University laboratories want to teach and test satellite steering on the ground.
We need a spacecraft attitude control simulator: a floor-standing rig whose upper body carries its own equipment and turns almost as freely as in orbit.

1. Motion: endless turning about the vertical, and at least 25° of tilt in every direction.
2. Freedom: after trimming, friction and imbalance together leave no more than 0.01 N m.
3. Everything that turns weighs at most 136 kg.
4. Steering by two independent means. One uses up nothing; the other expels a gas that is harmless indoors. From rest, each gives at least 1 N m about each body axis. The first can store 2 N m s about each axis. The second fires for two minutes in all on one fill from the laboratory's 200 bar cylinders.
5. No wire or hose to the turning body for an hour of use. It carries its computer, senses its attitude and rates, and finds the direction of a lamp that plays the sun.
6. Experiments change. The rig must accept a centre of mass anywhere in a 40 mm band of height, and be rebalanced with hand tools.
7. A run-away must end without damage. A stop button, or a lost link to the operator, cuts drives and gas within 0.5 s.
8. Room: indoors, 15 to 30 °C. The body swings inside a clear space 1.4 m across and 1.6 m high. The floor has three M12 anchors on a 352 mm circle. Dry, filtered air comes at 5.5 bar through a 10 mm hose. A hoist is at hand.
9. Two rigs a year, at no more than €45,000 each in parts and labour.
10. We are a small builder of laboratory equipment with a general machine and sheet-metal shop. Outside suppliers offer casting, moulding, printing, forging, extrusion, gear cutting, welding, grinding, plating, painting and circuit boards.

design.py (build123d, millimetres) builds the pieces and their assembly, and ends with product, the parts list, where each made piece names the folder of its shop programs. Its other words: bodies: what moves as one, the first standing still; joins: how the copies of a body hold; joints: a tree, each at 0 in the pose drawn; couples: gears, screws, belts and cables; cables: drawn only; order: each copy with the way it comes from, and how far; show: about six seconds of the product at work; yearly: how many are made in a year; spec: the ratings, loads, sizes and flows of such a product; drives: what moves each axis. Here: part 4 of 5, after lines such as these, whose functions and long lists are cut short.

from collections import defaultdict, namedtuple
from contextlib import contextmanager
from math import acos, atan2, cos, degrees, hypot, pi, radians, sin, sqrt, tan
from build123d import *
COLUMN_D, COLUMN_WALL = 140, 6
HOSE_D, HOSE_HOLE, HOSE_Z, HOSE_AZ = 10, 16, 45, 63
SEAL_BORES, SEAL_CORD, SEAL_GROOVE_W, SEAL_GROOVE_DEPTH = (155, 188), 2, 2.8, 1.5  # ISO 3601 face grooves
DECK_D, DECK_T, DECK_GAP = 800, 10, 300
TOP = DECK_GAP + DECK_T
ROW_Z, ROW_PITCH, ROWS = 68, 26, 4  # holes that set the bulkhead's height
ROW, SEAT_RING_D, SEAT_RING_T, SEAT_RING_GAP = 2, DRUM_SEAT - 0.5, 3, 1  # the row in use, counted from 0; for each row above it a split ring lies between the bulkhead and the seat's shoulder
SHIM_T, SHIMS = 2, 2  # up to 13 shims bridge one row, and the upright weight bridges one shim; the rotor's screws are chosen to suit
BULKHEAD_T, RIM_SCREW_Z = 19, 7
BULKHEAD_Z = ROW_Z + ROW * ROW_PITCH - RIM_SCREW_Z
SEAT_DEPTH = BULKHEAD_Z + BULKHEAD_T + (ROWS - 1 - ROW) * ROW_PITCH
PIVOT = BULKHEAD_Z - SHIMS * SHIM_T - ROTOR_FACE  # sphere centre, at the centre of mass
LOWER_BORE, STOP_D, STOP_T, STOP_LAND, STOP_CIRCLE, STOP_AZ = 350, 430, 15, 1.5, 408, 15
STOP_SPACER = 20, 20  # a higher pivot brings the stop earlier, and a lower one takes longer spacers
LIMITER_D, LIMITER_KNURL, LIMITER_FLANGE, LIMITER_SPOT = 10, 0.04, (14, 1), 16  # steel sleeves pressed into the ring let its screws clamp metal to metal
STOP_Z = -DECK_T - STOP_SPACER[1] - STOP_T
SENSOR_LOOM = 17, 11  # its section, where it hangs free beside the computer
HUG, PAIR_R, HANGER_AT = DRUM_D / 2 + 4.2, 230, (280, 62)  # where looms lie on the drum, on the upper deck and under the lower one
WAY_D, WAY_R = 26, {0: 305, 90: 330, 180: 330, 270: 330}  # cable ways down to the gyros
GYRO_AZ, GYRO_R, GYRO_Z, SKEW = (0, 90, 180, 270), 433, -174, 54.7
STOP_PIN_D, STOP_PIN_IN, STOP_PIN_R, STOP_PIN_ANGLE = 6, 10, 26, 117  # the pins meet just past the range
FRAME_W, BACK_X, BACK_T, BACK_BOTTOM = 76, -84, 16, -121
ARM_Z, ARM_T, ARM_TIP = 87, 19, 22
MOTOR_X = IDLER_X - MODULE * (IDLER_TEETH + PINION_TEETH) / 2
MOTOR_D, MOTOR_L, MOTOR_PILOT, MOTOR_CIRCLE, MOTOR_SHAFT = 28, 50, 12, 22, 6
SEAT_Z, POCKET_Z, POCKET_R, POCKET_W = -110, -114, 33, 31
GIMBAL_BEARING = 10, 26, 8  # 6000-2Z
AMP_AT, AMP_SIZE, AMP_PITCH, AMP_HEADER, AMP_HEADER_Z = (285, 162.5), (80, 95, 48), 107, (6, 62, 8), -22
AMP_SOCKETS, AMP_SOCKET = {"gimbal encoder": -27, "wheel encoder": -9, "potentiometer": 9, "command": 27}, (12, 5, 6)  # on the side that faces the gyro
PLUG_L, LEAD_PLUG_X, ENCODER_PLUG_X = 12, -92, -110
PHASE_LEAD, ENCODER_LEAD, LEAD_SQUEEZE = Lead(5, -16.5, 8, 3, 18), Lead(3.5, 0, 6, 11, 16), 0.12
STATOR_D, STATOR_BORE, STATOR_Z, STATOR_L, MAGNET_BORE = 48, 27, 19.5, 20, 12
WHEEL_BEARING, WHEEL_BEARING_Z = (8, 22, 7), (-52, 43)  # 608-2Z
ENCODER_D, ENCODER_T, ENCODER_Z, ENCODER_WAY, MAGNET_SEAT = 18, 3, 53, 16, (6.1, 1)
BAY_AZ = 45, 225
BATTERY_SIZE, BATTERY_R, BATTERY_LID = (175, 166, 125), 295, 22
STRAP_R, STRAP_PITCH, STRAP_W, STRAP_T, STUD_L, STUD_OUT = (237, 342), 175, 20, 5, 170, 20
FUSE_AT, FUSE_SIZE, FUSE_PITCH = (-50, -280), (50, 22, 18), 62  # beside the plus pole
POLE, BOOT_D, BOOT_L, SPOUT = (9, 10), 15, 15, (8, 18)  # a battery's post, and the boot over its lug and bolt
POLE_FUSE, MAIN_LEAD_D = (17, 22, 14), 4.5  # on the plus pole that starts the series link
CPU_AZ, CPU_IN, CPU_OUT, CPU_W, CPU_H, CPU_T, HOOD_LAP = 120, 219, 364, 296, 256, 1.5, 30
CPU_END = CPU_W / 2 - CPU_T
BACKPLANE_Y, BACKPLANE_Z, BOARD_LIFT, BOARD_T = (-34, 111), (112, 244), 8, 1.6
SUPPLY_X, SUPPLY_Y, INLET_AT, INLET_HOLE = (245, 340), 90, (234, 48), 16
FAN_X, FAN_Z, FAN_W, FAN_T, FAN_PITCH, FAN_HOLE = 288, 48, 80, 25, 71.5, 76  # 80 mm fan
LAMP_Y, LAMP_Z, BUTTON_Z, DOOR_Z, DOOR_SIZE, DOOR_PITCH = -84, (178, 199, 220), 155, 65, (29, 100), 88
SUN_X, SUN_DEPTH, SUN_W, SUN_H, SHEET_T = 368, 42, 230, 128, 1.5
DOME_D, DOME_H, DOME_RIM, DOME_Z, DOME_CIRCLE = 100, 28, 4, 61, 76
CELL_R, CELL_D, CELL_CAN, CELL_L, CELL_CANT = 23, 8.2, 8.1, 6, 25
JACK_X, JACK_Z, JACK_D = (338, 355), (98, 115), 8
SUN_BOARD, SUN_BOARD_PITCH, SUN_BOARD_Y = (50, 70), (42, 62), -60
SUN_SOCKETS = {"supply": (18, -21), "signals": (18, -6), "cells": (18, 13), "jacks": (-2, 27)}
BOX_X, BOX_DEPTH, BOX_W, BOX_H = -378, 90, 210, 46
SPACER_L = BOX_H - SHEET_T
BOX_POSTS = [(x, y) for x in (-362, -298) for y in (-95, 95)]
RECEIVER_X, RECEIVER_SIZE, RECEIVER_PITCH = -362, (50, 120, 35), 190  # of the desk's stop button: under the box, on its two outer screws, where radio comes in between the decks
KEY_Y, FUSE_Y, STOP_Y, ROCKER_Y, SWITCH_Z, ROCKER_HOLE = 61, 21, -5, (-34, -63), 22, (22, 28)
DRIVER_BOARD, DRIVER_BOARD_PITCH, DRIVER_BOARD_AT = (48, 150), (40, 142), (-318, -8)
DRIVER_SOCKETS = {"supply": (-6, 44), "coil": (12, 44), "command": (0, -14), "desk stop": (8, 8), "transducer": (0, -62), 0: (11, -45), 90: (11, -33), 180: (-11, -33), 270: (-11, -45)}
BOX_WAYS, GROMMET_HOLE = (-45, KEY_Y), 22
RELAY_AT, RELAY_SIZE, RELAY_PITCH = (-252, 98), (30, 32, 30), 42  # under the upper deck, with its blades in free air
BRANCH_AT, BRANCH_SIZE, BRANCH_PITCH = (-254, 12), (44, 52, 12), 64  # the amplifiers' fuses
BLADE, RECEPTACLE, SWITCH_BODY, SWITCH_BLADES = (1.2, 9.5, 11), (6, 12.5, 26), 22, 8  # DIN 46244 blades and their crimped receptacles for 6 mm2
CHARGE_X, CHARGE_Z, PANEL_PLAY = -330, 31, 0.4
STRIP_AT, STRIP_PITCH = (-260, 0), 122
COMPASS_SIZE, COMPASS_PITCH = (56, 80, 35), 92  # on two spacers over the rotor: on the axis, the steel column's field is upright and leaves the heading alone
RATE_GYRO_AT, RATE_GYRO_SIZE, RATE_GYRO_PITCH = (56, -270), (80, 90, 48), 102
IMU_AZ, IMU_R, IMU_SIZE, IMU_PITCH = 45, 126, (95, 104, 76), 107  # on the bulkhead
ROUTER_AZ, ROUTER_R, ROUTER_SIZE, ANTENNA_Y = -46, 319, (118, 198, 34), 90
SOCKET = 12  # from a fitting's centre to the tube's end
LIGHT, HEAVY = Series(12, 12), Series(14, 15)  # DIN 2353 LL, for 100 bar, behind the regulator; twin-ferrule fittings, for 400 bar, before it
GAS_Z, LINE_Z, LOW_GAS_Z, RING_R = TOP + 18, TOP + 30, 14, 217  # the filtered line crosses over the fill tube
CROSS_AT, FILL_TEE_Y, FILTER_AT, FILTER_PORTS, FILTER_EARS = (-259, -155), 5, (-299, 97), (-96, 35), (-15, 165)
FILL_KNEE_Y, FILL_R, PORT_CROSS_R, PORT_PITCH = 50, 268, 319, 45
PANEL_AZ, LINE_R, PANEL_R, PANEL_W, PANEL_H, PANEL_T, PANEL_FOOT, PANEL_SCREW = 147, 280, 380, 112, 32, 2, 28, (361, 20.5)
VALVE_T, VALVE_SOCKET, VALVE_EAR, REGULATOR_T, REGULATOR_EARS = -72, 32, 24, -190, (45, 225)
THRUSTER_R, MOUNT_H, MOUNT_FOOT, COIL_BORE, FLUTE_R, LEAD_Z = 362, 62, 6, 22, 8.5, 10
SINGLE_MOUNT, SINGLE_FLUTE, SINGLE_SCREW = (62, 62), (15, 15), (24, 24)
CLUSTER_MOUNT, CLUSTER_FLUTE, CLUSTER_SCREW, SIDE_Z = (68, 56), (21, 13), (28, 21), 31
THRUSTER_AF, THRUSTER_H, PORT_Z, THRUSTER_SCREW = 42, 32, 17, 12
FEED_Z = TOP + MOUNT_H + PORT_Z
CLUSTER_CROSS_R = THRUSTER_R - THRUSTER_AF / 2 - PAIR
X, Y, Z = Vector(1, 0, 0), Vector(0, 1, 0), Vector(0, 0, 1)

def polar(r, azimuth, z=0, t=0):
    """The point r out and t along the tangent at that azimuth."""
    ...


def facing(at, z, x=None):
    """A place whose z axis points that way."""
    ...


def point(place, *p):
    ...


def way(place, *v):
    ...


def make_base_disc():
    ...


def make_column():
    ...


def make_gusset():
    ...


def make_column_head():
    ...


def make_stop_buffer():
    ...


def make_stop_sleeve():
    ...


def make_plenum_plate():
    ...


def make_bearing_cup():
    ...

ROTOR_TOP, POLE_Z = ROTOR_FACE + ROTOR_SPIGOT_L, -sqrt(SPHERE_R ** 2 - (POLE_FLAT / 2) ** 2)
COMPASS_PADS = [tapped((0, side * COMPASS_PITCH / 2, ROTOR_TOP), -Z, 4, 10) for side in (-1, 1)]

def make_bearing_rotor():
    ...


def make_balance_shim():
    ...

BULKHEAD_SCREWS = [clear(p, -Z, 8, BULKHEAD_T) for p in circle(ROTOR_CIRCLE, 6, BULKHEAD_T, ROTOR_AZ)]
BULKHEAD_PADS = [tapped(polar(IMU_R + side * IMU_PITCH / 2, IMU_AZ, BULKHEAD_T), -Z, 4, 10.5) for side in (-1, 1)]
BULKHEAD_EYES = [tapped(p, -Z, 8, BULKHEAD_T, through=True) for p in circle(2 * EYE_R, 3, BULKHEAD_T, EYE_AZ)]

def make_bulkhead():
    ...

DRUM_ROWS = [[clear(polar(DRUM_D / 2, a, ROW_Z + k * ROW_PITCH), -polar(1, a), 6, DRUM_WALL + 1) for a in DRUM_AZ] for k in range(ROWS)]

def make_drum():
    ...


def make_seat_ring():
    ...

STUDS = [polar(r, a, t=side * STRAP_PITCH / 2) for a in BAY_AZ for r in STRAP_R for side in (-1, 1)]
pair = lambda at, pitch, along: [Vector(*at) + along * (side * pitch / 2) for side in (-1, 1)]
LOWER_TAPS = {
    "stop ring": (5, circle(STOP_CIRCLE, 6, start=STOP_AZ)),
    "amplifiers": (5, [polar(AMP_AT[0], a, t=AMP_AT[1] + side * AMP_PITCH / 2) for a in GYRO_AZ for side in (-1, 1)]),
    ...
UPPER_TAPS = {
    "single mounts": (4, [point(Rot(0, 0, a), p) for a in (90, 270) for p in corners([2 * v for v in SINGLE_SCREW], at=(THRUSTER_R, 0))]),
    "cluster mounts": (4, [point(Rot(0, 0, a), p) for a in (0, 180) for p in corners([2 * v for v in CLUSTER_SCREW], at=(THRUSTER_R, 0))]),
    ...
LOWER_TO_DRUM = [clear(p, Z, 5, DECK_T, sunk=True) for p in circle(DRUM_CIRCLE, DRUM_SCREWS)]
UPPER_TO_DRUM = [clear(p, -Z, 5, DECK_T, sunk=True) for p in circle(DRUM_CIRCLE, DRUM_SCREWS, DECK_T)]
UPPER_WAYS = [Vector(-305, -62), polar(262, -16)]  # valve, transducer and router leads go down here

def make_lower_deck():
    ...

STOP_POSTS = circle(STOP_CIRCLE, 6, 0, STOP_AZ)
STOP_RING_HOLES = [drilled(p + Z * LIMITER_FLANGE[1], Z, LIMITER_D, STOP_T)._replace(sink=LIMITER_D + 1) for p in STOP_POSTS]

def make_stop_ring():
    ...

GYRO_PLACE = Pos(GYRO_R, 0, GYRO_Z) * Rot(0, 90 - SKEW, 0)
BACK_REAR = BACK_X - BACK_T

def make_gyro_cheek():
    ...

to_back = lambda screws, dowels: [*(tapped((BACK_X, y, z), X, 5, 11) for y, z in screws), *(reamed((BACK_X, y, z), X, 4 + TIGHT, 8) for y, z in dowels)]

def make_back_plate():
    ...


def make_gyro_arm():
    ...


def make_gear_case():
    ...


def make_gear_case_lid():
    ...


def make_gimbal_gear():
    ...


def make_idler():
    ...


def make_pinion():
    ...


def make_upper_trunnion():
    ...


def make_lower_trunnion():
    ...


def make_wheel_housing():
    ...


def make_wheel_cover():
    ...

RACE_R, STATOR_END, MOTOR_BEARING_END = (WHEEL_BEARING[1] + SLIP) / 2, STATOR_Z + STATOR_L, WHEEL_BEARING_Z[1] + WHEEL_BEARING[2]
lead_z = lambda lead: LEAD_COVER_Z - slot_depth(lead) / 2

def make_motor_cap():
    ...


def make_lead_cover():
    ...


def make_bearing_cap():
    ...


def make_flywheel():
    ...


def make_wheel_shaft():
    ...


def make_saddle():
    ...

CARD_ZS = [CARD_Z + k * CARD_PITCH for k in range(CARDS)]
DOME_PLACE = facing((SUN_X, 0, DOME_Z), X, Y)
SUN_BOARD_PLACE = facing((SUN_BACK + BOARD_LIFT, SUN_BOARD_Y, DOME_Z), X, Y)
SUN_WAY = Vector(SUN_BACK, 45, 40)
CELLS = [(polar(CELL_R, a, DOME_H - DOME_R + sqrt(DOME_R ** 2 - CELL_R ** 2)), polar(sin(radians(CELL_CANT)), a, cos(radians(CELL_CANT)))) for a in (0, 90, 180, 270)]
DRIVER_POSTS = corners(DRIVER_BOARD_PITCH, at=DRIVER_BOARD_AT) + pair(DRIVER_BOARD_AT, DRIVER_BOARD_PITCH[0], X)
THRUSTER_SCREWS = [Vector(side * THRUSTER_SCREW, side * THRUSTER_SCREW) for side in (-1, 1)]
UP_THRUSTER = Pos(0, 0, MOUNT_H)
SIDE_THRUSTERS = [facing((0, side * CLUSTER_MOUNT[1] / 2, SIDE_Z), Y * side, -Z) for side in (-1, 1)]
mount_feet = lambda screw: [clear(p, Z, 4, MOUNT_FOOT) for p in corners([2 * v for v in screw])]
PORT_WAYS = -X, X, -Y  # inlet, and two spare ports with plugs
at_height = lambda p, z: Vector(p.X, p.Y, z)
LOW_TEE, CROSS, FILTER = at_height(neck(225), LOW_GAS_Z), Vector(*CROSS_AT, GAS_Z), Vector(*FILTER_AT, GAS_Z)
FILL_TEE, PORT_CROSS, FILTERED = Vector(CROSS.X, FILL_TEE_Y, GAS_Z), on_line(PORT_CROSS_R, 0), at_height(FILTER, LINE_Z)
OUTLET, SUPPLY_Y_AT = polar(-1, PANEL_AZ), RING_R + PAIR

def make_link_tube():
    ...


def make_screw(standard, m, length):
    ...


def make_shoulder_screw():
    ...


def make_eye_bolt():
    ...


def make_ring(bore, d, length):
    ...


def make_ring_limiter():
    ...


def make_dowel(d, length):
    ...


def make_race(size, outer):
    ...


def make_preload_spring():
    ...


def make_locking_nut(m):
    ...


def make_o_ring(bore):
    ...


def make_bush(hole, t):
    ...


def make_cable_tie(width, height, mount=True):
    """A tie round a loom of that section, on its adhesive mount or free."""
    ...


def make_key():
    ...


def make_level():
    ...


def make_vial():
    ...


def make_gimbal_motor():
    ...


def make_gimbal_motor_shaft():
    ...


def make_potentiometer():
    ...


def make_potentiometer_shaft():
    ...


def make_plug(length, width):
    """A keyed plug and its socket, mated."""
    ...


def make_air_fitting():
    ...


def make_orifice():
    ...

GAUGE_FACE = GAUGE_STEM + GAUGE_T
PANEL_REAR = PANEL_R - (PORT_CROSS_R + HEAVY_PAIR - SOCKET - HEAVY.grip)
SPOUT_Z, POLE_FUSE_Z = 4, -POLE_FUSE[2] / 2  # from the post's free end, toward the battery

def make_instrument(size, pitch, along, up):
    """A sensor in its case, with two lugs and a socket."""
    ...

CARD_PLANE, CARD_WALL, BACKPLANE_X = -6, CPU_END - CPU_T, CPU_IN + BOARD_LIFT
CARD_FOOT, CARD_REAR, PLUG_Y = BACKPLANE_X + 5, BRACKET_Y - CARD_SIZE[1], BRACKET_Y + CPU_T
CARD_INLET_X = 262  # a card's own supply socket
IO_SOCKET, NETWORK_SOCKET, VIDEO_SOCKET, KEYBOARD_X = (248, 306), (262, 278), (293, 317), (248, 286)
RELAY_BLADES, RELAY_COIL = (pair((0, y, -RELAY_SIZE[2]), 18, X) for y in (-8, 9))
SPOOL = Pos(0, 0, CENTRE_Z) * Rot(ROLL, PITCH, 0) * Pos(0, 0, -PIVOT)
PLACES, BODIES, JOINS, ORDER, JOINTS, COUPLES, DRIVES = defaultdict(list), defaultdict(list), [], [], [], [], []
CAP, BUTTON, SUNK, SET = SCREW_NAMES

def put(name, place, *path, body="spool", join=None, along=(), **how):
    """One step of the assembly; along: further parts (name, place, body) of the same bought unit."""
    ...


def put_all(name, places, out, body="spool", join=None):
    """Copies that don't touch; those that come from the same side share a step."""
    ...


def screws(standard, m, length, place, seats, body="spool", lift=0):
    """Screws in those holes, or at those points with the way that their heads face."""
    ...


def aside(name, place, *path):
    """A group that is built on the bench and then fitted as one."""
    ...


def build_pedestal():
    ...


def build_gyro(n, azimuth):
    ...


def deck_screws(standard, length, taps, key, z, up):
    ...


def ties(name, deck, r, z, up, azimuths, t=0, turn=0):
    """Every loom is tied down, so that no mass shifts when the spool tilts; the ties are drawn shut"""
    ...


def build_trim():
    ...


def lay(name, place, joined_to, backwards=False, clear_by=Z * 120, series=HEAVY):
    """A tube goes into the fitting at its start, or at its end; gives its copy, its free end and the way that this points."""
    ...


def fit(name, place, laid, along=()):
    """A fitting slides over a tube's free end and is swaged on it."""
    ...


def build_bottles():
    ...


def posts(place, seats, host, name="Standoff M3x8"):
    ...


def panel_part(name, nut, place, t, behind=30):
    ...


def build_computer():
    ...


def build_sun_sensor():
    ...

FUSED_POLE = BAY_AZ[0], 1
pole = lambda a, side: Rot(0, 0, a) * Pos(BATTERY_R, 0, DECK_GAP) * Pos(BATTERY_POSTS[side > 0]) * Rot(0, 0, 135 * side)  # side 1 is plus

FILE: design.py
def build_upper_deck():
    deck = put("Upper deck", SPOOL * Pos(0, 0, DECK_GAP))
    put_all("Cable bush", [SPOOL * Pos(p + Z * TOP) for p in UPPER_WAYS], Z * 20, join=(deck, "snap"))
    ties("Loom tie", deck, HUG + 0.8, DECK_GAP, -Z, (78, 106, 134, 182, 252))
    ties("Pair tie", deck, PAIR_R + 1.7, TOP, Z, (112, 152, 214, 232, 300))
    put_all("Battery rod", [SPOOL * Pos(p + Z * (TOP + STUD_OUT)) for p in STUDS], Z * (STUD_L + 10))
    put_all("Locking nut M6", [SPOOL * Pos(p + Z * TOP) for p in STUDS], Z * 30)
    put_all("Battery buffer", [SPOOL * facing(p + Z * DECK_GAP, -Z) for p in UPPER_TAPS["batteries"][1]], Z * 20)
    strap_z = DECK_GAP - BATTERY_SIZE[2] - STRAP_T
    for a in BAY_AZ:
        at = SPOOL * Rot(0, 0, a) * Pos(BATTERY_R, 0, DECK_GAP)
        lid = put("Battery", at, Z * -160, along=[("Battery lid", at, "spool")])[1]
        for side in (-1, 1):  # the poles are wired and covered before the straps go on
            put("Link fuse" if (a, side) == FUSED_POLE else "Terminal boot", SPOOL * pole(a, side), Z * -25, join=(lid, "press"))
    put_all("Rod sleeve", [SPOOL * Pos(p + Z * (strap_z + STRAP_T)) for p in STUDS], Z * -45)
    put_all("Battery strap", [SPOOL * Rot(0, 0, a) * Pos(r, 0, strap_z) for a in BAY_AZ for r in STRAP_R], Z * -30)
    put_all("Locking nut M6", [SPOOL * facing(p + Z * strap_z, -Z) for p in STUDS], Z * 30)
    put("Rate gyro", SPOOL * Pos(*RATE_GYRO_AT, DECK_GAP), Z * -60)
    deck_screws(CAP, 12, UPPER_TAPS, "rate gyro", DECK_GAP - 3, -Z)
    for name, at in (("Battery fuse", FUSE_AT), ("Branch fuses", BRANCH_AT), ("Contactor", RELAY_AT)):
        put(name, SPOOL * Pos(*at, DECK_GAP), Z * -50)
        deck_screws(CAP, 12, UPPER_TAPS, name.lower(), DECK_GAP - 3, -Z)
    put_all("Blade receptacle", [SPOOL * Pos(*RELAY_AT, DECK_GAP) * facing(p, -Z, X) for p in RELAY_BLADES], Z * 20, join=("Contactor-1", "press"))
    put_all("Box spacer", [SPOOL * Pos(*p, DECK_GAP) for p in BOX_POSTS], Z * -30)
    box = SPOOL * Pos(0, 0, DECK_GAP - BOX_H)
    with aside("switch box", box, Z * -70):
        tray = put("Switch box", box)
        posts(box, [(p, Z) for p in DRIVER_POSTS], tray)
        front = lambda y: box * facing((BOX_X, y, SWITCH_Z), -X, -Y)
        for name, nut, y in (("Main switch", "Panel nut M16", KEY_Y), ("Fuse holder", "Panel nut M12", FUSE_Y), ("Stop button", "Panel nut M12", STOP_Y)):
            panel_part(name, nut, front(y), SHEET_T, behind=40)
        panel_part("Charging socket", "Panel nut M12", box * facing((CHARGE_X, -BOX_W / 2, CHARGE_Z), -Y, X), SHEET_T)
        put_all("Rocker switch", [front(y) for y in ROCKER_Y], Z * 40, join=(tray, "snap"))
        put_all("Grommet", [box * facing((BOX_X + BOX_DEPTH - SHEET_T, y, SWITCH_Z + 4), X) for y in BOX_WAYS], Z * 20, join=(tray, "snap"))
        put("Valve driver board", box * Pos(*DRIVER_BOARD_AT, BOARD_LIFT), Z * 60)
        screws(BUTTON, 3, 6, box, [(p, Z) for p in DRIVER_POSTS], lift=BOARD_LIFT + BOARD_T)
        put_all("Blade receptacle", [front(KEY_Y) * facing(p, -Z, X) for p in pair((0, 0, -SWITCH_BODY), SWITCH_BLADES, X)], Z * 14, join=("Main switch-1", "press"))
    screws(BUTTON, 4, 8, box, [(p, -Z) for p in BOX_POSTS if p[0] != RECEIVER_X])
    put("Stop receiver", SPOOL * RECEIVER_PLACE, Z * -50)
    screws(BUTTON, 4, 10, box, [(p, -Z) for p in BOX_POSTS if p[0] == RECEIVER_X], lift=3)


def build_thruster(place, inlet, turn, nozzle="Nozzle"):
    """Body, valve, nozzle and plugs on their mount; gives the inlet fitting."""
    with aside(f"thruster {len(PLACES['Thruster body']) + 1}", place, Z * 50):
        put("Thruster body", place)
        put("Solenoid valve", place, Z * -45)
        put(nozzle, place * Pos(0, 0, THRUSTER_H), Z * 20)
        ports = [place * facing(w * THRUSTER_AF / 2 + Z * PORT_Z, w, turn if w == -X else None) for w in PORT_WAYS]
        put_all("Port plug", ports[1:], Z * 20)
        fitting = put(inlet, ports[0], Z * 20, along=[("Elbow lock nut", ports[0], "spool")])[0] if inlet == "Male elbow" else put(inlet, ports[0], Z * 20)
    screws(CAP, 4, 40, place, [(p, Z) for p in THRUSTER_SCREWS], lift=THRUSTER_H)
    return fitting


def gauge(laid):
    place = SPOOL * facing(laid[1], laid[2], Z - laid[2] * laid[2].Z)
    dial = place * Pos(0, 0, GAUGE_FACE - 4)
    fit("Gauge stem", SPOOL.inverse() * place, laid, [("Gauge", place, "spool"), ("Gauge bezel", place, "spool"), ("Gauge dial", dial, "spool"), ("Gauge pointer", dial * Pos(0, 0, 1) * Rot(0, 0, 135), "spool")])


def build_plumbing(riser):
    """The fill ports join on the bottles' side of the filter, so that all gas passes it one way only."""
    here, panel, nipple = Location(), Rot(0, 0, PANEL_AZ), lambda at, along, start: lay("Nipple", facing(at, along), start)
    screw_down = lambda key, length=12, lift=3: deck_screws(CAP, length, UPPER_TAPS, key, TOP + lift, Z)
    mount_screws = lambda mount, screw: screws(CAP, 4, 16, mount, [(h.at, Z) for h in mount_feet(screw)], lift=MOUNT_FOOT)
    cross = fit("Heavy cross", Pos(CROSS), riser)
    put("Pressure transducer", SPOOL * facing(CROSS - Y * SOCKET, -Y), Z * 40, join=(cross, "crimp"))
    tee = fit("Heavy tee", Pos(FILL_TEE) * Rot(0, 0, 180), lay("Main tube", here, cross))
    vessel = fit("Filter", Pos(*FILTER_AT, TOP), lay("Filter feed", here, tee))
    screw_down("filter")
    header = Pos(PORT_CROSS) * panel
    port_cross = fit("Heavy cross", header, lay("Fill tube", here, tee))
    tubes = [lay(name, header * Rot(turn, 0, 0), port_cross)[0] for name, turn in (("Port tube", 180), ("Port nipple", 0), ("Port tube", 0))]
    with aside("fill ports", SPOOL * panel, X * 40):
        put("Port bracket", SPOOL * panel * Pos(PANEL_R, 0, TOP))
        for name, y, end in zip(("Fill coupling", "Vent valve", "Fill coupling"), (-PORT_PITCH, 0, PORT_PITCH), tubes):
            panel_part(name, "Panel nut M12", SPOOL * panel * facing((PANEL_R, y, GAS_Z), X), PANEL_T)
            JOINS.append([f"{name}-{len(PLACES[name])}", end, "crimp"])
        put("Restrictor", PLACES["Vent valve"][0] * Pos(0, 0, HEAVY.grip - PANEL_REAR), Z * -30, join=("Vent valve-1", "press"))
    screw_down("port bracket", lift=PANEL_T)
    valve = fit("Hand valve", panel * Pos(LINE_R, VALVE_T, LINE_Z), lay("Filter tube", here, vessel))
    screw_down("hand valve")
    at = panel * Pos(LINE_R, REGULATOR_T, TOP)
    regulator = fit("Regulator", at, lay("Valve tube", here, valve), [("Regulator bonnet", SPOOL * at * Pos(0, 0, 62), "spool")])
    screw_down("regulator")
    gauge(lay("Gauge loop", here, regulator))
    supply = fit("Tee", Pos(0, SUPPLY_Y_AT, GAS_Z) * Rot(0, 0, 180), lay("Supply tube", here, regulator))
    ring_tee = lambda a: Rot(0, 0, a) * (facing((RING_R, 0, GAS_Z), -X, Z) if a % 180 == 0 else Pos(RING_R, 0, GAS_Z))
    tees = {90: fit("Tee", ring_tee(90), nipple((0, SUPPLY_Y_AT, GAS_Z), -Y, supply))}
    for a in (180, 270):
        tees[a] = fit("Tee", ring_tee(a), lay("Ring tube", Rot(0, 0, a - 90), tees[a - 90], series=LIGHT))
    with aside("half ring", SPOOL, X * 13, Z * 150):
        tees[0] = put("Tee", SPOOL * ring_tee(0))
        JOINS.extend([[lay("Ring tube", here, tees[0])[0], tees[90], "crimp"], [lay("Ring tube", Rot(0, 0, 270), tees[0], True)[0], tees[270], "crimp"]])
    for a, name, start in ((90, "Short feed", supply), (270, "Long feed", tees[270])):
        end, mount = lay(name, Rot(0, 0, a), start)[0], SPOOL * Rot(0, 0, a) * Pos(THRUSTER_R, 0, TOP)
        with aside(f"thruster at {a}", SPOOL, Z * 150):
            block_copy = put("Single mount", mount)
            JOINS.append([build_thruster(mount * UP_THRUSTER, "Male elbow", -Z), end, "crimp"])
            put("Lead plug", mount * facing((SINGLE_MOUNT[0] / 2, 0, 26), X, Y), Z * 20, join=(block_copy, "glue"))
        mount_screws(mount, SINGLE_SCREW)
    for a in (0, 180):
        side = Rot(0, 0, a)
        centre, mount = side * Pos(CLUSTER_CROSS_R, 0, FEED_Z), SPOOL * side * Pos(THRUSTER_R, 0, TOP)
        header = fit("Cross", centre, lay("Cluster feed", side, tees[a]))
        ends = [lay("Nipple", centre * facing((0, 0, 0), X), header)[0], *(lay("Branch tube", centre * Rot(turn, 0, 0), header)[0] for turn in (180, 0))]
        with aside(f"thrusters at {a}", mount, X * 90):
            block_copy = put("Cluster mount", mount)
            inlets = [build_thruster(mount * UP_THRUSTER, "Male connector", Z), *(build_thruster(mount * p, "Male elbow", Y * s, "Side nozzle") for p, s in zip(SIDE_THRUSTERS, (-1, 1)))]
            JOINS.extend([inlet, end, "crimp"] for inlet, end in zip(inlets, ends))
            put("Cluster plug", mount * facing((CLUSTER_MOUNT[0] / 2, 0, 33), X, Y), Z * 20, join=(block_copy, "glue"))
        mount_screws(mount, CLUSTER_SCREW)
    gauge(lay("Gauge tube", here, cross))


card_knee = lambda card: Vector(205, CPU_END + 74, CARD_ZS[card] - 52 - 8 * card)  # the lowest point of the loop that leaves a card


def build_spool():
    lower, bulkhead = SPOOL * Pos(0, 0, -DECK_T), SPOOL * Pos(0, 0, BULKHEAD_Z)
    put("Drum", SPOOL)
    for row in range(ROWS - 1, ROW, -1):
        put("Seat ring", SPOOL * Pos(0, 0, SEAT_DEPTH - (ROWS - row) * ROW_PITCH), Z * -180)
    with aside("bulkhead", SPOOL, Z * -260):
        put("Bulkhead", bulkhead)
        for k in range(1, SHIMS + 1):
            put("Balance shim", bulkhead * Pos(0, 0, -k * SHIM_T), Z * -20)
        rotor = SPOOL * Pos(0, 0, PIVOT)
        put("Bearing rotor", rotor, Z * -50)
        screws(CAP, 8, 40, bulkhead, BULKHEAD_SCREWS)
        put("Inertial unit", SPOOL * IMU_PLACE, Z * 40)
        screws(CAP, 4, 12, bulkhead, BULKHEAD_PADS, lift=3)
        put_all("Box spacer", [rotor * facing(h.at, h.along) for h in COMPASS_PADS], Z * -20)
        put("Magnetometer", SPOOL * COMPASS_PLACE, Z * 40)
        screws(CAP, 4, 12, rotor, COMPASS_PADS, lift=SPACER_L + 3)
        put_all("Eye bolt", [bulkhead * facing(h.at, Z, at_height(h.at, 0)) for h in BULKHEAD_EYES], Z * 30)
    screws(BUTTON, 6, 25, SPOOL, DRUM_ROWS[ROW])
    with aside("lower deck", SPOOL, Z * -100):
        deck = put("Lower deck", lower)
        put_all("Cable bush", [SPOOL * Pos(polar(r, a)) for a, r in WAY_R.items()], Z * 20, join=(deck, "snap"))
        ties("Loom tie", deck, HUG + 0.8, 0, Z, (102, 148, 218, 245, 288))
        ties("Hanger tie", deck, HANGER_AT[0], -DECK_T, -Z, GYRO_AZ, HANGER_AT[1], 105)
        deck_screws(BUTTON, 10, LOWER_TAPS, "spare", 0, Z)
    screws(SUNK, 5, 20, lower, LOWER_TO_DRUM)
    ring = SPOOL * Pos(0, 0, STOP_Z)
    put_all("Ring spacer", [ring * Pos(p + Z * STOP_T) for p in STOP_POSTS], Z * -30)
    with aside("stop ring", ring, Z * -30):
        stop_ring = put("Stop ring", ring)
        put_all("Ring limiter", [ring * Pos(p) for p in STOP_POSTS], Z * -30, join=(stop_ring, "press"))
    screws(CAP, 5, 45, ring, STOP_RING_HOLES, lift=LIMITER_FLANGE[1])
    for n, azimuth in enumerate(GYRO_AZ, 1):
        build_gyro(n, azimuth)
    tee = build_bottles()
    amps = [SPOOL * Rot(0, 0, a) * Pos(*AMP_AT, -DECK_T) for a in GYRO_AZ]
    amplifiers = put_all("Amplifier", amps, Z * -70)
    deck_screws(CAP, 12, LOWER_TAPS, "amplifiers", -DECK_T - 3, -Z)
    for amp, amplifier in zip(amps, amplifiers):
        put("Terminal plug", amp * Pos(AMP_SIZE[0] / 2, 0, AMP_HEADER_Z), X * 20, join=(amplifier, "press"))
        put_all("Signal plug", [amp * Pos(x, -AMP_SIZE[1] / 2, AMP_HEADER_Z) for x in AMP_SOCKETS.values()], Y * -10, join=(amplifier, "press"))
    put("Terminal strip", SPOOL * Pos(*STRIP_AT, 0), Z * 60)
    deck_screws(CAP, 12, LOWER_TAPS, "terminal strip", 3, Z)
    build_trim()
    build_computer()
    build_sun_sensor()
    with aside("upper deck", SPOOL, Z * 200):
        build_upper_deck()
    screws(SUNK, 5, 20, SPOOL * Pos(0, 0, DECK_GAP), UPPER_TO_DRUM)
    build_plumbing(lay("Riser tube", Location(), tee, clear_by=X * -150))
    put("Sensor loom tie", SPOOL * Rot(0, 0, CPU_AZ) * Pos(*card_knee(2)) * Rot(0, 0, 90) * Pos(0, 0, -1 - SENSOR_LOOM[1] / 2), in_place="tied")
    antennas = [("Antenna", ROUTER * Pos(-ROUTER_SIZE[0] / 2, side * ANTENNA_Y, 20), "spool") for side in (-1, 1)]
    put("Router", ROUTER, Z * 60, join=("Upper deck-1", "glue"), along=[("Router window", ROUTER, "spool"), *antennas])  # on hook-and-loop pads


COMPASS_PLACE = Pos(0, 0, PIVOT + ROTOR_TOP + SPACER_L) * Rot(0, 0, 180)
RECEIVER_PLACE = Pos(RECEIVER_X, 0, DECK_GAP - BOX_H) * Rot(0, 0, 180)
IMU_PLACE = Pos(polar(IMU_R, IMU_AZ, BULKHEAD_Z + BULKHEAD_T)) * Rot(0, 0, IMU_AZ + 180)
ROUTER = SPOOL * Rot(0, 0, ROUTER_AZ) * Pos(ROUTER_R, 0, TOP)
AIR_INLET = build_pedestal()
with aside("spool", SPOOL, Z * 450):
    build_spool()


# ================================================================ cables
# Battery rail: two 12 V 26 Ah blocks in series, 24 V, 6 mm2, main switch. Each block has a 50 A fuse at its plus pole, and every pole a boot. The minus lead goes to the terminal strip's 0 V ways.
#   Each lead lies beside its return, so that the drives' current makes no loop round the magnetometer and the inertial unit.
# Drive rail, 24 V 42 A peak: main switch, contactor, four 15 A branch fuses, 4 x 1.5 mm2 to four ways of the terminal strip, and from each 2 x 1.5 mm2 and an enable core to its amplifier.
#   An amplifier's terminal block takes 24 V, 0 V, enable, three wheel phases, three gimbal phases and two screens. Feedback and commands have its four 12-pin sockets.
#   Wheel motor (5.2 A, 9.5 A peak, 20 V at 4000 rpm): channel 1, 3 x 0.75 mm2. Its encoder (7 cores) has a cable, a plug and a socket of its own; both cables are clamped in the motor cap and loop from there.
#   Gimbal motor (1 A peak): channel 2. Its encoder (7 cores) and the potentiometer (3) have a socket each. The fourth socket (9 cores) leads to interface cards 1 and 2.
# Control rail, 24 V 7 A: the main switch's switched blade, 10 A panel fuse, the two rockers and the charging socket. The batteries are charged with the main switch on and both rockers off.
#   Computer, 5 A: first rocker, terminal strip, computer supply (5 V 15 A, 12 V 3 A), backplane, processor cards, fan and lamps.
#   Stop circuit, 2.1 A: second rocker, stop button, valve driver board. There the contact of the desk button's radio receiver lies between the inlet and the latch; the desk button is left out. The board's latch feeds the valves, the contactor's coil and, by the terminal strip, the amplifiers' enable inputs.
#     An arm pulse from the sensor card sets the latch. It drops with either stop button, or when the card's heartbeat fails for 0.1 s; that beats only while the operator's keep-alive comes in by radio.
#     The valves then shut, the drives lose supply and enable, and nothing starts until the next arm pulse.
#     The wheels have no brakes. In use they brake into the batteries; after a stop they coast, and their 20 V can't raise the rail.
#   Eight valves (0.25 A each): valve driver board, by the red and white pairs; commands from the sensor card.
# Sensor rail, 12 V 1.2 A, from the computer supply: one lead to the router (0.5 A), and one to the sensor card's fused inlet (0.7 A) for inertial unit, rate gyro, magnetometer, sun sensor board and transducer.
# A cable of several cores is drawn to one of its terminals, and the four leads of a three-valve mount as one pair
RED_WIRE, WHITE_WIRE, BLACK_WIRE = "#c8302c plastic", "white plastic", "black rubber"
CABLES = []
CPU_PLACE = Rot(0, 0, CPU_AZ)


def through_point(a, b, c):
    """A cable's direction at b: along the arc through all three, along the drum where it lies on it, and level where it stops rising or falling."""
    w = (b - a).normalized() * (c - b).length + (c - b).normalized() * (b - a).length
    out = at_height(b, 0)
    if abs(out.length - HUG) < 0.1:
        w -= out * (w.dot(out) / HUG ** 2)
    return at_height(w, 0) if (b.Z - a.Z) * (c.Z - b.Z) <= 0 else w


def cable(d, finish, first, *points, last, place=SPOOL, body="spool", moving=("", 0), held=()):
    """A cable that leaves its first point, and reaches its last, in those directions; moving: a body and how many points lie on it; held: its directions at the next points."""
    p = [Vector(q) for q in points]
    ways = [first, *held, *list(map(through_point, p, p[1:], p[2:]))[len(held):], last]
    CABLES.append({"d": d, "finish": finish, "through": [[moving[0] if k < moving[1] else body, [round(c, 1) for c in point(place, q)],
                                                         [round(c, 3) for c in way(place, Vector(w).normalized())]] for k, (q, w) in enumerate(zip(p, ways))]})


def round_drum(start, end, z, r=HUG):
    steps = max(1, round(abs(end - start) / 25))
    return [polar(r, start + (end - start) * k / steps, z) for k in range(steps + 1)]


on = lambda place, *points: [point(place, p) for p in points]
strip_way = lambda k, side: [Vector(STRIP_AT[0] + side * x, 9.2 * (k - 6.5), 10.5) for x in (18, 3)]  # side 1 faces the drum
OFF_CARDS = way(CPU_PLACE, Y)


def card_loop(card, column, row):
    """From a card's plug down and toward the drum."""
    x, z, out = 277 + 6.5 * column, CARD_ZS[card] + 3.5 * row, 6.5 * column
    return on(CPU_PLACE, (x, PLUG_Y + 36, z), (x - 20, CPU_END + 62 + out, z - 22 - 3 * card), card_knee(card) + Vector(-2 * row, out, 3.5 * row))


def up_loop(column, row):
    """The sensors' loom, from under the upper deck down to the third card."""
    return [polar(HUG + 10 + 3.5 * row, 169 + 1.5 * column, 205), polar(222 + 3.5 * row, 177 + 1.5 * column, 145), polar(246 + 2 * row, 176 + 1.5 * column, 101 + 3.5 * row), *card_loop(2, column, row)[::-1]]


def wire_gyro(n, azimuth):
    side, g = SPOOL * Rot(0, 0, azimuth), lambda *points: on(GYRO_PLACE, *points)
    up, back, top = way(GYRO_PLACE, Z), way(GYRO_PLACE, -X), ARM_Z + ARM_T
    terminal = lambda k: [Vector(AMP_AT[0] + AMP_SIZE[0] / 2 + 5, AMP_AT[1] + 5 * (k - 6.5), AMP_HEADER_Z - DECK_T)]
    socket = lambda name, dip: [Vector(AMP_AT[0] + AMP_SOCKETS[name] + x, AMP_AT[1] - AMP_SIZE[1] / 2 - PLUG_L - y, AMP_HEADER_Z - DECK_T - z) for x, y, z in ((dip / 2, 18, dip), (0, 0, 0))]
    plug_y, motor = FRAME_W / 2 + 4, Vector(MOTOR_X - 11, 0, SEAT_Z + MOTOR_L)
    cable(2.5, WHITE_WIRE, back, *g((-15, 0, top + 12), (-32, 0, top + 4)), last=back, place=side)
    cable(2.5, WHITE_WIRE, back, *g((-52, 0, top + 4), (BACK_REAR + 2, 0, top + 5)), (406, 28, -22), (402, 62, -32), (356, 80, -50), *socket("potentiometer", 12), last=Y, place=side)
    gripped = lambda lead: [(lead.x, lead_z(lead), -y) for y in (lead.start + 3, lead.start + lead.length)]
    for lead, finish, first, start, plug, loop in (
            (PHASE_LEAD, WHITE_WIRE, Y * 4 - up, (PHASE_LEAD.x, STATOR_END + 1, 10), LEAD_PLUG_X, [(-16.5, 58, -80), (-54, 60, -118), (-92, 56, -80)]),
            (ENCODER_LEAD, BLACK_WIRE, -up, (0, lead_z(ENCODER_LEAD), -ENCODER_D / 2), ENCODER_PLUG_X, [(0, 64, -72), (-55, 68, -127), (-110, 60, -72)])):
        cable(lead.d, finish, first, *g(start, *gripped(lead), *loop, (plug, plug_y, -8)), last=up, place=side, moving=(f"gimbal {n}", 3), held=(-up, -up, -up, back, up))
    cable(5, WHITE_WIRE, up, *g((LEAD_PLUG_X, plug_y, 12)), (382, 64, -82), (378, 125, -50), (360, 160, -34), *terminal(6), last=-X, place=side)
    cable(3.5, BLACK_WIRE, up, *g((ENCODER_PLUG_X, plug_y, 12)), (354, 54, -78), (325, 72, -62), *socket("wheel encoder", 16), last=Y, place=side)
    cable(3, RED_WIRE, up, *g(motor + Y * 5, motor + Vector(0, 20, 18), (-84, 54, -30)), (356, 84, -112), (372, 140, -62), (356, 176, -36), *terminal(10), last=-X, place=side)
    cable(3, BLACK_WIRE, up, *g(motor, motor + Vector(-1, 17, 21), (-84, 54, -26)), (345, 80, -104), (305, 82, -74), *socket("gimbal encoder", 20), last=Y, place=side)
    r = WAY_R[azimuth]
    power, signal = [*terminal(1), (360, 112, -32), (342, 74, -32)], [socket("command", 0)[1], (304, 80, -32)]
    return [on(Rot(0, 0, azimuth), *start, (280, 66 - o, -32), (248 + o, 59 - o, -32), (232 + o, 33, -33), (254 + o, y + 2, -36), (r - 26, y, -36), (r, y, -12), (r, y, 6))
            for start, o, y in ((power, 8, 4), (signal, 0, -4))]


def wire_gyros():
    (power_1, signal_1), (power_2, signal_2), (power_3, signal_3), (power_4, signal_4) = (wire_gyro(n, a) for n, a in enumerate(GYRO_AZ, 1))
    arch = lambda k, z: [Vector(300, 4 - 8 * k, 55), polar(250, -4 - 2 * k, 135 - 8 * k), polar(214, -15, 172 - 9 * k), polar(HUG + 3, -30 + 2 * k, 130), polar(HUG + 3, -41 + 2 * k, 55), *round_drum(-60, -150, z)]
    behind = lambda k, z: [Vector(10 + 3 * k, 310 + 6 * k, 28), Vector(32 + 7 * k, 270, z), Vector(30 + 6 * k, 225, z), *round_drum(97, 155, z)]
    along = lambda k, z: [Vector(-2 - 8 * k, -308, 22), Vector(-22 - 8 * k, -245, z + 6), *round_drum(250, 210, z)]
    for a, path, k in ((0, [*power_1, *arch(0, 25)], 4), (90, [*power_2, *behind(0, 28)], 8), (270, [*power_4, *along(0, 5)], 3)):
        cable(6, BLACK_WIRE, polar(1, a), *path, *strip_way(k, 1), last=-X)
    cable(6, BLACK_WIRE, -X, *power_3, (-304, -4, 30), strip_way(6, -1)[1], last=Vector(2, 0, -1))
    for a, path, card, column in ((0, [*signal_1, *arch(1, 33), polar(HUG + 8, 190, 38), polar(246, 175, 66)], 1, 1), (90, [*signal_2, *behind(1, 36), polar(226, 167, 46)], 0, -1),
                                  (180, [*signal_3, (-322, 6, 30), (-290, 22, 52)], 0, 1), (270, [*signal_4, *along(1, 15), polar(HUG + 4, 190, 26), polar(232, 174, 62)], 1, -1)):
        cable(6, BLACK_WIRE, polar(1, a - 90), *path, *card_loop(card, column, 0)[::-1], last=-OFF_CARDS)


def wire_supply():
    floor, front, rear = DECK_GAP - BOX_H, BOX_X, BOX_X + BOX_DEPTH
    post = lambda a, side: [point(pole(a, side), x, 0, POLE_FUSE_Z if (a, side) == FUSED_POLE else SPOUT_Z) for x in (POLE[0] / 2, SPOUT[1])]
    off = lambda a, side: way(pole(a, side), X)
    through = lambda k, y, z: [Vector(rear + x, BOX_WAYS[k] + y, floor + SWITCH_Z + 4 + z) for x in (10, -10)]
    tag = lambda y, x: Vector(front + x, y, floor + SWITCH_Z + 2)
    main = lambda side: Vector(front + SWITCH_BODY + RECEPTACLE[2], KEY_Y + side * SWITCH_BLADES / 2, floor + SWITCH_Z)
    blades = [Vector(*RELAY_AT, DECK_GAP - RECEPTACLE[2]) + p for p in RELAY_BLADES]
    branch = lambda x, y, z: Vector(BRANCH_AT[0] + x, BRANCH_AT[1] + y, DECK_GAP - BRANCH_SIZE[2] - z)
    board = lambda socket, pin=0: Vector(*DRIVER_BOARD_AT, floor + BOARD_LIFT + BOARD_T) + Vector(*DRIVER_SOCKETS[socket]) + X * pin
    high, inlet = floor + 40, lambda side: board("supply", 2 * side) + Z * 9
    drop = lambda lane, k: [polar(228, 160 + lane, 205), polar(226, 160 + lane, 105), Vector(-215, strip_way(k, 1)[0].Y + 12, 42), strip_way(k, 1)[1]]
    cable(MAIN_LEAD_D, BLACK_WIRE, off(45, 1), *post(45, 1), polar(HUG + 7, 75, 194), polar(HUG + 5, 78, 238), *round_drum(90, 182, 267), polar(HUG + 10, 193, 232), polar(HUG + 9, 196, 200), *post(225, -1)[::-1], last=-off(225, -1), held=[off(45, 1)])
    cable(MAIN_LEAD_D, BLACK_WIRE, off(45, -1), *post(45, -1), polar(HUG + 3, 17, 204), polar(HUG, 24, 224), *round_drum(44, 60, 196), polar(HUG, 78, 218), *round_drum(90, 146, 262), polar(HUG + 10, 158, 244), *drop(2, 7),
          last=-X, held=[off(45, -1)])
    fuse = lambda x: Vector(FUSE_AT[0] + x, FUSE_AT[1] + FUSE_SIZE[1] / 2, DECK_GAP - FUSE_SIZE[2] / 2)
    cable(MAIN_LEAD_D, RED_WIRE, off(225, 1), *post(225, 1), polar(HUG + 16, 255, 206), polar(HUG + 22, 255, 262), fuse(-15), last=-Y, held=[off(225, 1)])
    cable(MAIN_LEAD_D, RED_WIRE, Y, fuse(15), polar(HUG + 20, 259, 262), polar(HUG + 6, 255, 205), *round_drum(242, 210, 190), polar(HUG + 2, 195, 212), polar(HUG, 182, 262), (-232, 38, 262), (-258, 54, 270),
          *through(1, -4, -3), main(-1), last=-X)
    cable(MAIN_LEAD_D, RED_WIRE, X, main(1), *through(1, 4, -3)[::-1], (-261, 55, 250), (-261, 72, 225), blades[0], last=Z)
    cable(MAIN_LEAD_D, RED_WIRE, -Z, blades[1], (-246, 72, 226), (-251, 54, 248), (-254, 50, 272), branch(0, BRANCH_SIZE[1] / 2 - 5, 5), last=-Y)
    cable(8, BLACK_WIRE, -Z, branch(BRANCH_SIZE[0] / 2 - 5, 0, 3), (-233, 24, 252), *drop(3.6, 6), last=-X)
    cable(2.5, RED_WIRE, X, main(1) + Z * 4, (-318, 53, floor + 30), (-331, 32, floor + 27), tag(FUSE_Y + 2.4, 27), last=-X)
    cable(2, RED_WIRE, Z - Y, tag(FUSE_Y - 2.4, 27), (-354, -5, high - 2), tag(ROCKER_Y[0] + 5, 18), last=Vector(-1, -1, -1))
    charger = lambda side: Vector(CHARGE_X + 2.4 * side, 19 - BOX_W / 2, floor + CHARGE_Z)
    cable(2, RED_WIRE, Y, charger(-1), (-342, -55, floor + 34), tag(ROCKER_Y[0] + 5, 18), last=Vector(-1, 1, -0.5))
    cable(2, BLACK_WIRE, Y, charger(1), (-322, -50, high), (-318, 14, high - 2), inlet(1), last=-Z)
    cable(2.5, RED_WIRE, X, tag(ROCKER_Y[0] - 5, 18), (-335, -28, high - 6), (-314, 15, high - 4), *through(1, -4, 4)[::-1], (-240, 68, 262), *drop(-1.4, 11), last=-X)
    cable(1.6, RED_WIRE, X, tag(ROCKER_Y[0] - 8, 18), (-353, -50, floor + 24), tag(ROCKER_Y[1] + 5, 18), last=-X)
    cable(1.6, RED_WIRE, X, tag(ROCKER_Y[1] - 5, 18), (-348, -52, floor + 16), (-346, -20, floor + 18), tag(STOP_Y - 2.4, 23), last=Y - X)
    cable(1.6, RED_WIRE, X + Z, tag(STOP_Y + 2.4, 23), (-338, 14, high - 6), (-328, 30, floor + 30), inlet(-1), last=-Z)
    for k, (finish, p) in enumerate(zip((RED_WIRE, WHITE_WIRE), RELAY_COIL)):
        tip = Vector(*RELAY_AT, DECK_GAP - 8) + p
        cable(1.6, finish, -Z, tip, (-268, tip.Y - 4 * k, 252 - 3 * k), (-274, 86, 268 + 2 * k), *through(1, 4, 2.5 + 2 * k), (-306, 46, floor + 30), board("coil", 2.5 * k - 2.5), last=-Z)
    cable(1.6, WHITE_WIRE, Z, board("coil", 2.5), (-304, 46, floor + 27), *through(1, 0, 2)[::-1], (-240, 65, 262), *drop(-0.5, 10), last=-X)
    cable(2.5, BLACK_WIRE, Z, inlet(1), (-314, 46, floor + 33), *through(1, 0, 5)[::-1], (-240, 62, 264), *drop(0.5, 9), last=-X)
    cable(4.5, BLACK_WIRE, Vector(0.4, -1, 0.8), board("command") + Z * 8, *through(0, 0, 0)[::-1], (-240, -36, 280), polar(HUG + 14, 177, 262), *up_loop(1, -1), last=-OFF_CARDS)
    cable(5, BLACK_WIRE, -X, *strip_way(11, -1)[::-1], (-296, 62, 28), *on(CPU_PLACE, (INLET_AT[0] - 4, 186, INLET_AT[1] - 6), (INLET_AT[0], CPU_END, INLET_AT[1] - 2), (INLET_AT[0] + 12, SUPPLY_Y - 20, INLET_AT[1] - 2)), last=-OFF_CARDS)
    receiver = point(RECEIVER_PLACE, -RECEIVER_SIZE[0] / 2 - 5, 0, -0.6 * RECEIVER_SIZE[2])
    cable(3, BLACK_WIRE, X, receiver, (-300, -22, floor - 18), (-268, -39, floor - 2), *through(0, 6, 0), board("desk stop"), last=-Z)
    inside = {"place": SPOOL * CPU_PLACE}
    cable(2, BLACK_WIRE, -Y, (FAN_X, CARD_WALL - FAN_T + 1, FAN_Z), (FAN_X, SUPPLY_Y - 20, FAN_Z), last=-Y, **inside)
    cable(6, BLACK_WIRE, Z, (262, -55, CPU_T + 70), (255, -45, 98), (BACKPLANE_X + BOARD_T, -8, 110), last=-X, **inside)
    for k, z in enumerate((CARD_ZS[5], CARD_ZS[4], CARD_ZS[2])):
        cable(4, RED_WIRE, Z, (246 + 6 * k, -66, CPU_T + 70), (248 + 6 * k, -68, z - 30), (CARD_INLET_X, CARD_REAR, z + CARD_PLANE + 4), last=Y, **inside)
    for k, (z, x) in enumerate((*((z, CPU_OUT - CPU_T - 5) for z in LAMP_Z), (BUTTON_Z, CPU_OUT - 18))):
        cable(2, WHITE_WIRE, -X, (x, LAMP_Y, z), (326 - 8 * k, -72, (z + CARD_ZS[-1]) / 2), (308 - 8 * k, CARD_REAR, CARD_ZS[-1] + CARD_PLANE), last=Y, **inside)
    return board


def wire_valves(board):
    hole = UPPER_WAYS[0]
    down = lambda x, y, pad: [Vector(hole.X + x, hole.Y + y + 15 * (1 if y > 0 else -1), TOP + 7), Vector(hole.X + x, hole.Y + y, TOP - 6), pad]
    for a in GYRO_AZ:
        mount, cluster = Rot(0, 0, a) * Pos(THRUSTER_R, 0, TOP), a % 180 == 0
        face = (CLUSTER_MOUNT if cluster else SINGLE_MOUNT)[0] / 2
        coil = {"place": SPOOL * mount}
        if cluster:
            for y, start, first in ((0, (0, 0, MOUNT_H - 18), -Z), (-2, (0, -10, SIDE_Z - 4), Y - Z), (2, (0, 10, SIDE_Z - 4), -Y - Z)):
                cable(1.5, RED_WIRE, first, start, (2, y, 18), (13, y, LEAD_Z), (face - 3, y, LEAD_Z), (face + 4, y, 16), last=Z, **coil)
        else:
            cable(2, RED_WIRE, -Z, (0, 0, MOUNT_H - 18), (1, 0, 20), (13, 0, LEAD_Z), (face, 0, LEAD_Z), (face + 10, 14, 8), (face + 8, 27, 16), (face + 4, 20, 25), (face + 4, 10, 26), last=-Y, **coil)
        for k, finish in enumerate((RED_WIRE, WHITE_WIRE)):  # the pairs lie untwisted
            z, r = 2.5 + 2.6 * k, PAIR_R + 3.5 * (a == 270)
            start = [(face + 4, -8, 30 + 6 * k), (face, -46, 14 + 4 * k), (face - 16, -74, z)] if cluster else [(face + 4, -10, 24 + 4 * k), (face, -36, 10 + 3 * k), (face - 18, -54, z)]
            path = {0: [(315, -72, TOP + z), (285, -95, TOP + z), *round_drum(-34, -155, TOP + z, r), (-262, -88, TOP + z + 2), *down(2 + 3 * k, -1, board(a, 2.5 * k))],
                    90: [(58, 300, TOP + z), (30, 245, TOP + z), *round_drum(100, 170, TOP + z, r), (-270, -12, TOP + z), *down(2 + 3 * k, 3, board(a, 2.5 * k))],
                    180: [(-340, 70, TOP + z), (-314, 42, TOP + z), (-310, -15, TOP + z), *down(-2 - 3 * k, 3, board(a, -2.5 * k))],
                    270: [(-56, -300, TOP + z), *round_drum(251, 205, TOP + z, r), (-264, -93, TOP + z + 2), *down(-2 - 3 * k, -1, board(a, -2.5 * k))]}[a]
            cable(2.4, finish, way(mount, -Y), *on(mount, *start), *path, last=-Z)
    cable(3, BLACK_WIRE, -Y, CROSS - Y * (SOCKET + 82), (-246, -272, TOP + 10), (-222, -258, TOP + 3), (-228, -190, TOP + 3), (-280, -118, TOP + 3), *down(0, -5, board("transducer")), last=-Z)

def wire_sensors():
    hole = UPPER_WAYS[1]
    home = lambda start, z, k: [*round_drum(start, 140, z), polar(HUG + 8, 158 + k, z - 16)]
    socket = on(CPU_PLACE, (sum(NETWORK_SOCKET) / 2, PLUG_Y + 30, CARD_ZS[4]), (256, CPU_END + 46, CARD_ZS[4] - 22), (205, CPU_END + 62, 124))
    supply = on(CPU_PLACE, (INLET_AT[0] + 12, SUPPLY_Y - 20, INLET_AT[1] + 8), (INLET_AT[0], CPU_END, INLET_AT[1] + 3), (INLET_AT[0] - 8, 182, 66), (200, CPU_END + 58, 112))
    for k, (d, finish, end) in enumerate(((4.5, WHITE_WIRE, socket), (3, BLACK_WIRE, supply))):  # the router's network cable and its supply lead
        y, o, rear = 54 - 18 * k, 4 * k, -ROUTER_SIZE[0] / 2
        cable(d, finish, way(Rot(0, 0, ROUTER_AZ), -X), *on(SPOOL.inverse() * ROUTER, (rear + 8, y, 14), (rear - 8, y + 1, 14), (rear - 36, 76 - o, 30 - o)), hole + Vector(-24, -16, TOP + 33 - o),
              hole + Vector(-4, -5, TOP + 17 - o), hole + Vector(o, -4, TOP - 4), hole + Vector(o - 12, 20, DECK_GAP - 21), *home(8, 296 - o, k - 3), polar(HUG + 14, 166 + k, 205), polar(228, 173 + k, 148), *end[::-1], last=-OFF_CARDS)
    imu = point(IMU_PLACE, 0, IMU_SIZE[1] / 2 + 5, 0.6 * IMU_SIZE[2])
    compass = point(COMPASS_PLACE, -COMPASS_SIZE[0] / 2 - 5, 0, 0.6 * COMPASS_SIZE[2])
    for k, (finish, first, start) in enumerate(((RED_WIRE, way(IMU_PLACE, Y), [imu, polar(160, 2, 168), polar(180, -12, 192)]), (BLACK_WIRE, X, [compass, polar(90, -4, 180), polar(150, -10, 160), polar(180, -11, 196)]))):
        a = -14 + 1.3 * k
        cable(4, finish, first, *start, polar(181, a, 260), polar(181, a, TOP - 4), polar(198, a, TOP + 22), polar(236, a, TOP + 30), hole + Vector(1 + 2 * k, 2 + 4 * k, TOP),
              hole + Vector(-8, 22 + 2 * k, DECK_GAP - 26 - 4 * k), *home(12, 287.5 - 4.5 * k, k), *up_loop(k - 1, 1 - 2 * k), last=-OFF_CARDS)
    climb = lambda k: [polar(HUG + 8, 3 - 2 * k, 120), polar(HUG + 1, 3 - 2 * k, 195), polar(HUG, 12 - 2 * k, 256 + 4 * k)]
    pad = lambda socket, x=0, y=0: point(SUN_BOARD_PLACE, Vector(*SUN_SOCKETS[socket]) + Vector(x, y, BOARD_T))
    for k, finish in enumerate((RED_WIRE, BLACK_WIRE)):
        at = SUN_WAY + Z * (6 * k - 3)
        cable(4, finish, X, pad(("supply", "signals")[k]), (357, -26, at.Z + 5), (352, 22, at.Z), at + X * 4, at + Vector(-36, 0, 10), (240, 30 - 6 * k, 72), *climb(k), *home(28, 274 + 4.5 * k, -2 + 1.5 * k),
              *up_loop(-k, 1 - 2 * k), last=-OFF_CARDS)
    at = Vector(RATE_GYRO_AT[0] - RATE_GYRO_SIZE[0] / 2 - 5, RATE_GYRO_AT[1], DECK_GAP - 0.6 * RATE_GYRO_SIZE[2])
    cable(4, BLACK_WIRE, -X, at, polar(HUG + 34, 266, 274), *round_drum(252, 182, 285), polar(HUG + 8, 174, 262), *up_loop(1, 1), last=-OFF_CARDS)
    for k, (p, w) in enumerate(CELLS):
        cable(1.5, WHITE_WIRE, way(DOME_PLACE, -w), *on(DOME_PLACE, p - w * (CELL_L + 1), p - w * (DOME_H - 2), p - w * (DOME_H + 4)), (352, -22, DOME_Z + 3 * k), pad("cells", y=2.5 * k - 5), last=-X)
    for k, (x, z) in enumerate((x, z) for x in JACK_X for z in JACK_Z):
        cable(1.5, WHITE_WIRE, Y, (x, 18 - SUN_W / 2, z), (x / 2 + 178, SUN_BOARD_Y - 16 + 3 * k, z - 5), pad("jacks", 2.5 * k - 3.75), last=-X)


# The bearing's air comes filtered, dry and regulated from the room's supply, which is left out
outside = lambda r, t, z: polar(r, HOSE_AZ, z, t)
cable(HOSE_D, WHITE_WIRE, -Z, AIR_INLET, at_height(AIR_INLET, 400), at_height(AIR_INLET, 150), at_height(AIR_INLET, 110), outside(0, 0, HOSE_Z + 12), outside(COLUMN_D / 2, 0, HOSE_Z), outside(250, 0, 20), outside(540, -26, HOSE_D / 2),
      outside(820, -73, HOSE_D / 2), outside(1120, -234, HOSE_D / 2), last=outside(4, -3, 0), place=Location(), body="pedestal")
wire_gyros()
wire_valves(wire_supply())
wire_sensors()


def copies(name, piece):
    return [place * piece for place in PLACES[name]]


if __name__ == "__main__":
    assembly = Compound(children=[
        *copies("Base disc", make_base_disc()),  # Base disc
        *copies("Column", make_column()),  # Column
        *copies("Gusset", make_gusset()),  # Gusset
        *copies("Column head", make_column_head()),  # Column head
        *copies("Hose bush", make_bush(HOSE_HOLE, COLUMN_WALL + 0.5)),  # Hose bush
        *copies("Stop buffer", make_stop_buffer()),  # Stop buffer
        *copies("Stop sleeve", make_stop_sleeve()),  # Stop sleeve
        *copies("Bearing cup", make_bearing_cup()),  # Bearing cup
        *copies("Orifice", make_orifice()),  # Orifice
        *copies("Plenum plate", make_plenum_plate()),  # Plenum plate
        *copies("Inner O-ring", make_o_ring(SEAL_BORES[0])),  # Inner O-ring
        *copies("Outer O-ring", make_o_ring(SEAL_BORES[1])),  # Outer O-ring
        *copies("Air fitting", make_air_fitting()),  # Air fitting
        *copies("Set screw M6x6", make_screw(SET, 6, 6)),  # Set screw M6x6
        *copies("Cap screw M5x40", make_screw(CAP, 5, 40)),  # Cap screw M5x40
        *copies("Countersunk screw M5x20", make_screw(SUNK, 5, 20)),  # Countersunk screw M5x20
        *copies("Set screw M8x10", make_screw(SET, 8, 10)),  # Set screw M8x10
        *copies("Level", make_level()),  # Level
        *copies("Level vial", make_vial()),  # Level vial
        *copies("Drum", make_drum()),  # Drum
        *copies("Seat ring", make_seat_ring()),  # Seat ring
        *copies("Bulkhead", make_bulkhead()),  # Bulkhead
        *copies("Balance shim", make_balance_shim()),  # Balance shim
        *copies("Bearing rotor", make_bearing_rotor()),  # Bearing rotor
        *copies("Cap screw M8x40", make_screw(CAP, 8, 40)),  # Cap screw M8x40
        *copies("Inertial unit", make_instrument(IMU_SIZE, IMU_PITCH, X, Z)),  # Inertial unit
        *copies("Cap screw M4x12", make_screw(CAP, 4, 12)),  # Cap screw M4x12
        *copies("Eye bolt", make_eye_bolt()),  # Eye bolt
        *copies("Button screw M6x25", make_screw(BUTTON, 6, 25)),  # Button screw M6x25
        *copies("Lower deck", make_lower_deck()),  # Lower deck
        *copies("Cable bush", make_bush(WAY_D, DECK_T)),  # Cable bush
        *copies("Loom tie", make_cable_tie(8, 41)),  # Loom tie
        *copies("Hanger tie", make_cable_tie(17, 26)),  # Hanger tie
        *copies("Button screw M5x10", make_screw(BUTTON, 5, 10)),  # Button screw M5x10
        *copies("Stop ring", make_stop_ring()),  # Stop ring
        *copies("Ring spacer", make_ring(5.3, *STOP_SPACER)),  # Ring spacer
        *copies("Ring limiter", make_ring_limiter()),  # Ring limiter
        *copies("Cap screw M5x45", make_screw(CAP, 5, 45)),  # Cap screw M5x45
        *copies("Gear case", make_gear_case()),  # Gear case
        *copies("Stop pin", make_dowel(STOP_PIN_D, 2 * STOP_PIN_IN)),  # Stop pin
        *copies("Dowel 4x16", make_dowel(4, 16)),  # Dowel 4x16
        *copies("Gimbal bearing outer ring", make_race(GIMBAL_BEARING, True)),  # Gimbal bearing outer ring
        *copies("Gimbal bearing inner ring", make_race(GIMBAL_BEARING, False)),  # Gimbal bearing inner ring
        *copies("Gimbal motor", make_gimbal_motor()),  # Gimbal motor
        *copies("Gimbal motor shaft", make_gimbal_motor_shaft()),  # Gimbal motor shaft
        *copies("Countersunk screw M3x8", make_screw(SUNK, 3, 8)),  # Countersunk screw M3x8
        *copies("Wheel housing", make_wheel_housing()),  # Wheel housing
        *copies("Motor cap", make_motor_cap()),  # Motor cap
        *copies("Wheel encoder", make_dowel(ENCODER_D - 0.05, ENCODER_T)),  # Wheel encoder
        *copies("Wheel stator", make_ring(STATOR_BORE, STATOR_D - 0.05, STATOR_L)),  # Wheel stator
        *copies("Phase grommet", make_ring(PHASE_LEAD.d, PHASE_LEAD.sleeve, PHASE_LEAD.length)),  # Phase grommet
        *copies("Encoder grommet", make_ring(ENCODER_LEAD.d, ENCODER_LEAD.sleeve, ENCODER_LEAD.length)),  # Encoder grommet
        *copies("Lead cover", make_lead_cover()),  # Lead cover
        *copies("Countersunk screw M3x30", make_screw(SUNK, 3, 30)),  # Countersunk screw M3x30
        *copies("Wheel shaft", make_wheel_shaft()),  # Wheel shaft
        *copies("Flywheel", make_flywheel()),  # Flywheel
        *copies("Wheel nut", make_locking_nut(12)),  # Wheel nut
        *copies("Wheel rotor", make_ring(MAGNET_BORE, STATOR_BORE - 1, STATOR_L)),  # Wheel rotor
        *copies("Wheel bearing outer ring", make_race(WHEEL_BEARING, True)),  # Wheel bearing outer ring
        *copies("Wheel bearing inner ring", make_race(WHEEL_BEARING, False)),  # Wheel bearing inner ring
        *copies("Encoder magnet", make_dowel(6, 2)),  # Encoder magnet
        *copies("Set screw M4x5", make_screw(SET, 4, 5)),  # Set screw M4x5
        *copies("Wheel cover", make_wheel_cover()),  # Wheel cover
        *copies("Bearing cap", make_bearing_cap()),  # Bearing cap
        *copies("Preload spring", make_preload_spring()),  # Preload spring
        *copies("Countersunk screw M3x10", make_screw(SUNK, 3, 10)),  # Countersunk screw M3x10
        *copies("Upper trunnion", make_upper_trunnion()),  # Upper trunnion
        *copies("Countersunk screw M4x12", make_screw(SUNK, 4, 12)),  # Countersunk screw M4x12
        *copies("Lower trunnion", make_lower_trunnion()),  # Lower trunnion
        *copies("Gear key", make_key()),  # Gear key
        *copies("Gimbal gear", make_gimbal_gear()),  # Gimbal gear
        *copies("Gear washer", make_ring(4.3, 12, 1)),  # Gear washer
        *copies("Button screw M4x8", make_screw(BUTTON, 4, 8)),  # Button screw M4x8
        *copies("Pinion", make_pinion()),  # Pinion
        *copies("Set screw M3x5", make_screw(SET, 3, 5)),  # Set screw M3x5
        *copies("Idler pin", make_shoulder_screw()),  # Idler pin
        *copies("Idler", make_idler()),  # Idler
        *copies("Gear case lid", make_gear_case_lid()),  # Gear case lid
        *copies("Countersunk screw M3x16", make_screw(SUNK, 3, 16)),  # Countersunk screw M3x16
        *copies("Gyro arm", make_gyro_arm()),  # Gyro arm
        *copies("Back plate", make_back_plate()),  # Back plate
        *copies("Gyro cheek", make_gyro_cheek()),  # Gyro cheek
        *copies("Cap screw M5x25", make_screw(CAP, 5, 25)),  # Cap screw M5x25
        *copies("Potentiometer", make_potentiometer()),  # Potentiometer
        *copies("Potentiometer shaft", make_potentiometer_shaft()),  # Potentiometer shaft
        *copies("Button screw M3x8", make_screw(BUTTON, 3, 8)),  # Button screw M3x8
        *copies("Set screw M3x3", make_screw(SET, 3, 3)),  # Set screw M3x3
        *copies("Lead plug", make_plug(20, 11)),  # Lead plug
        *copies("Encoder plug", make_plug(20, 9)),  # Encoder plug
        *copies("Saddle", make_saddle()),  # Saddle
        *copies("Countersunk screw M5x25", make_screw(SUNK, 5, 25)),  # Countersunk screw M5x25
        *copies("Link tube", make_link_tube()),  # Link tube
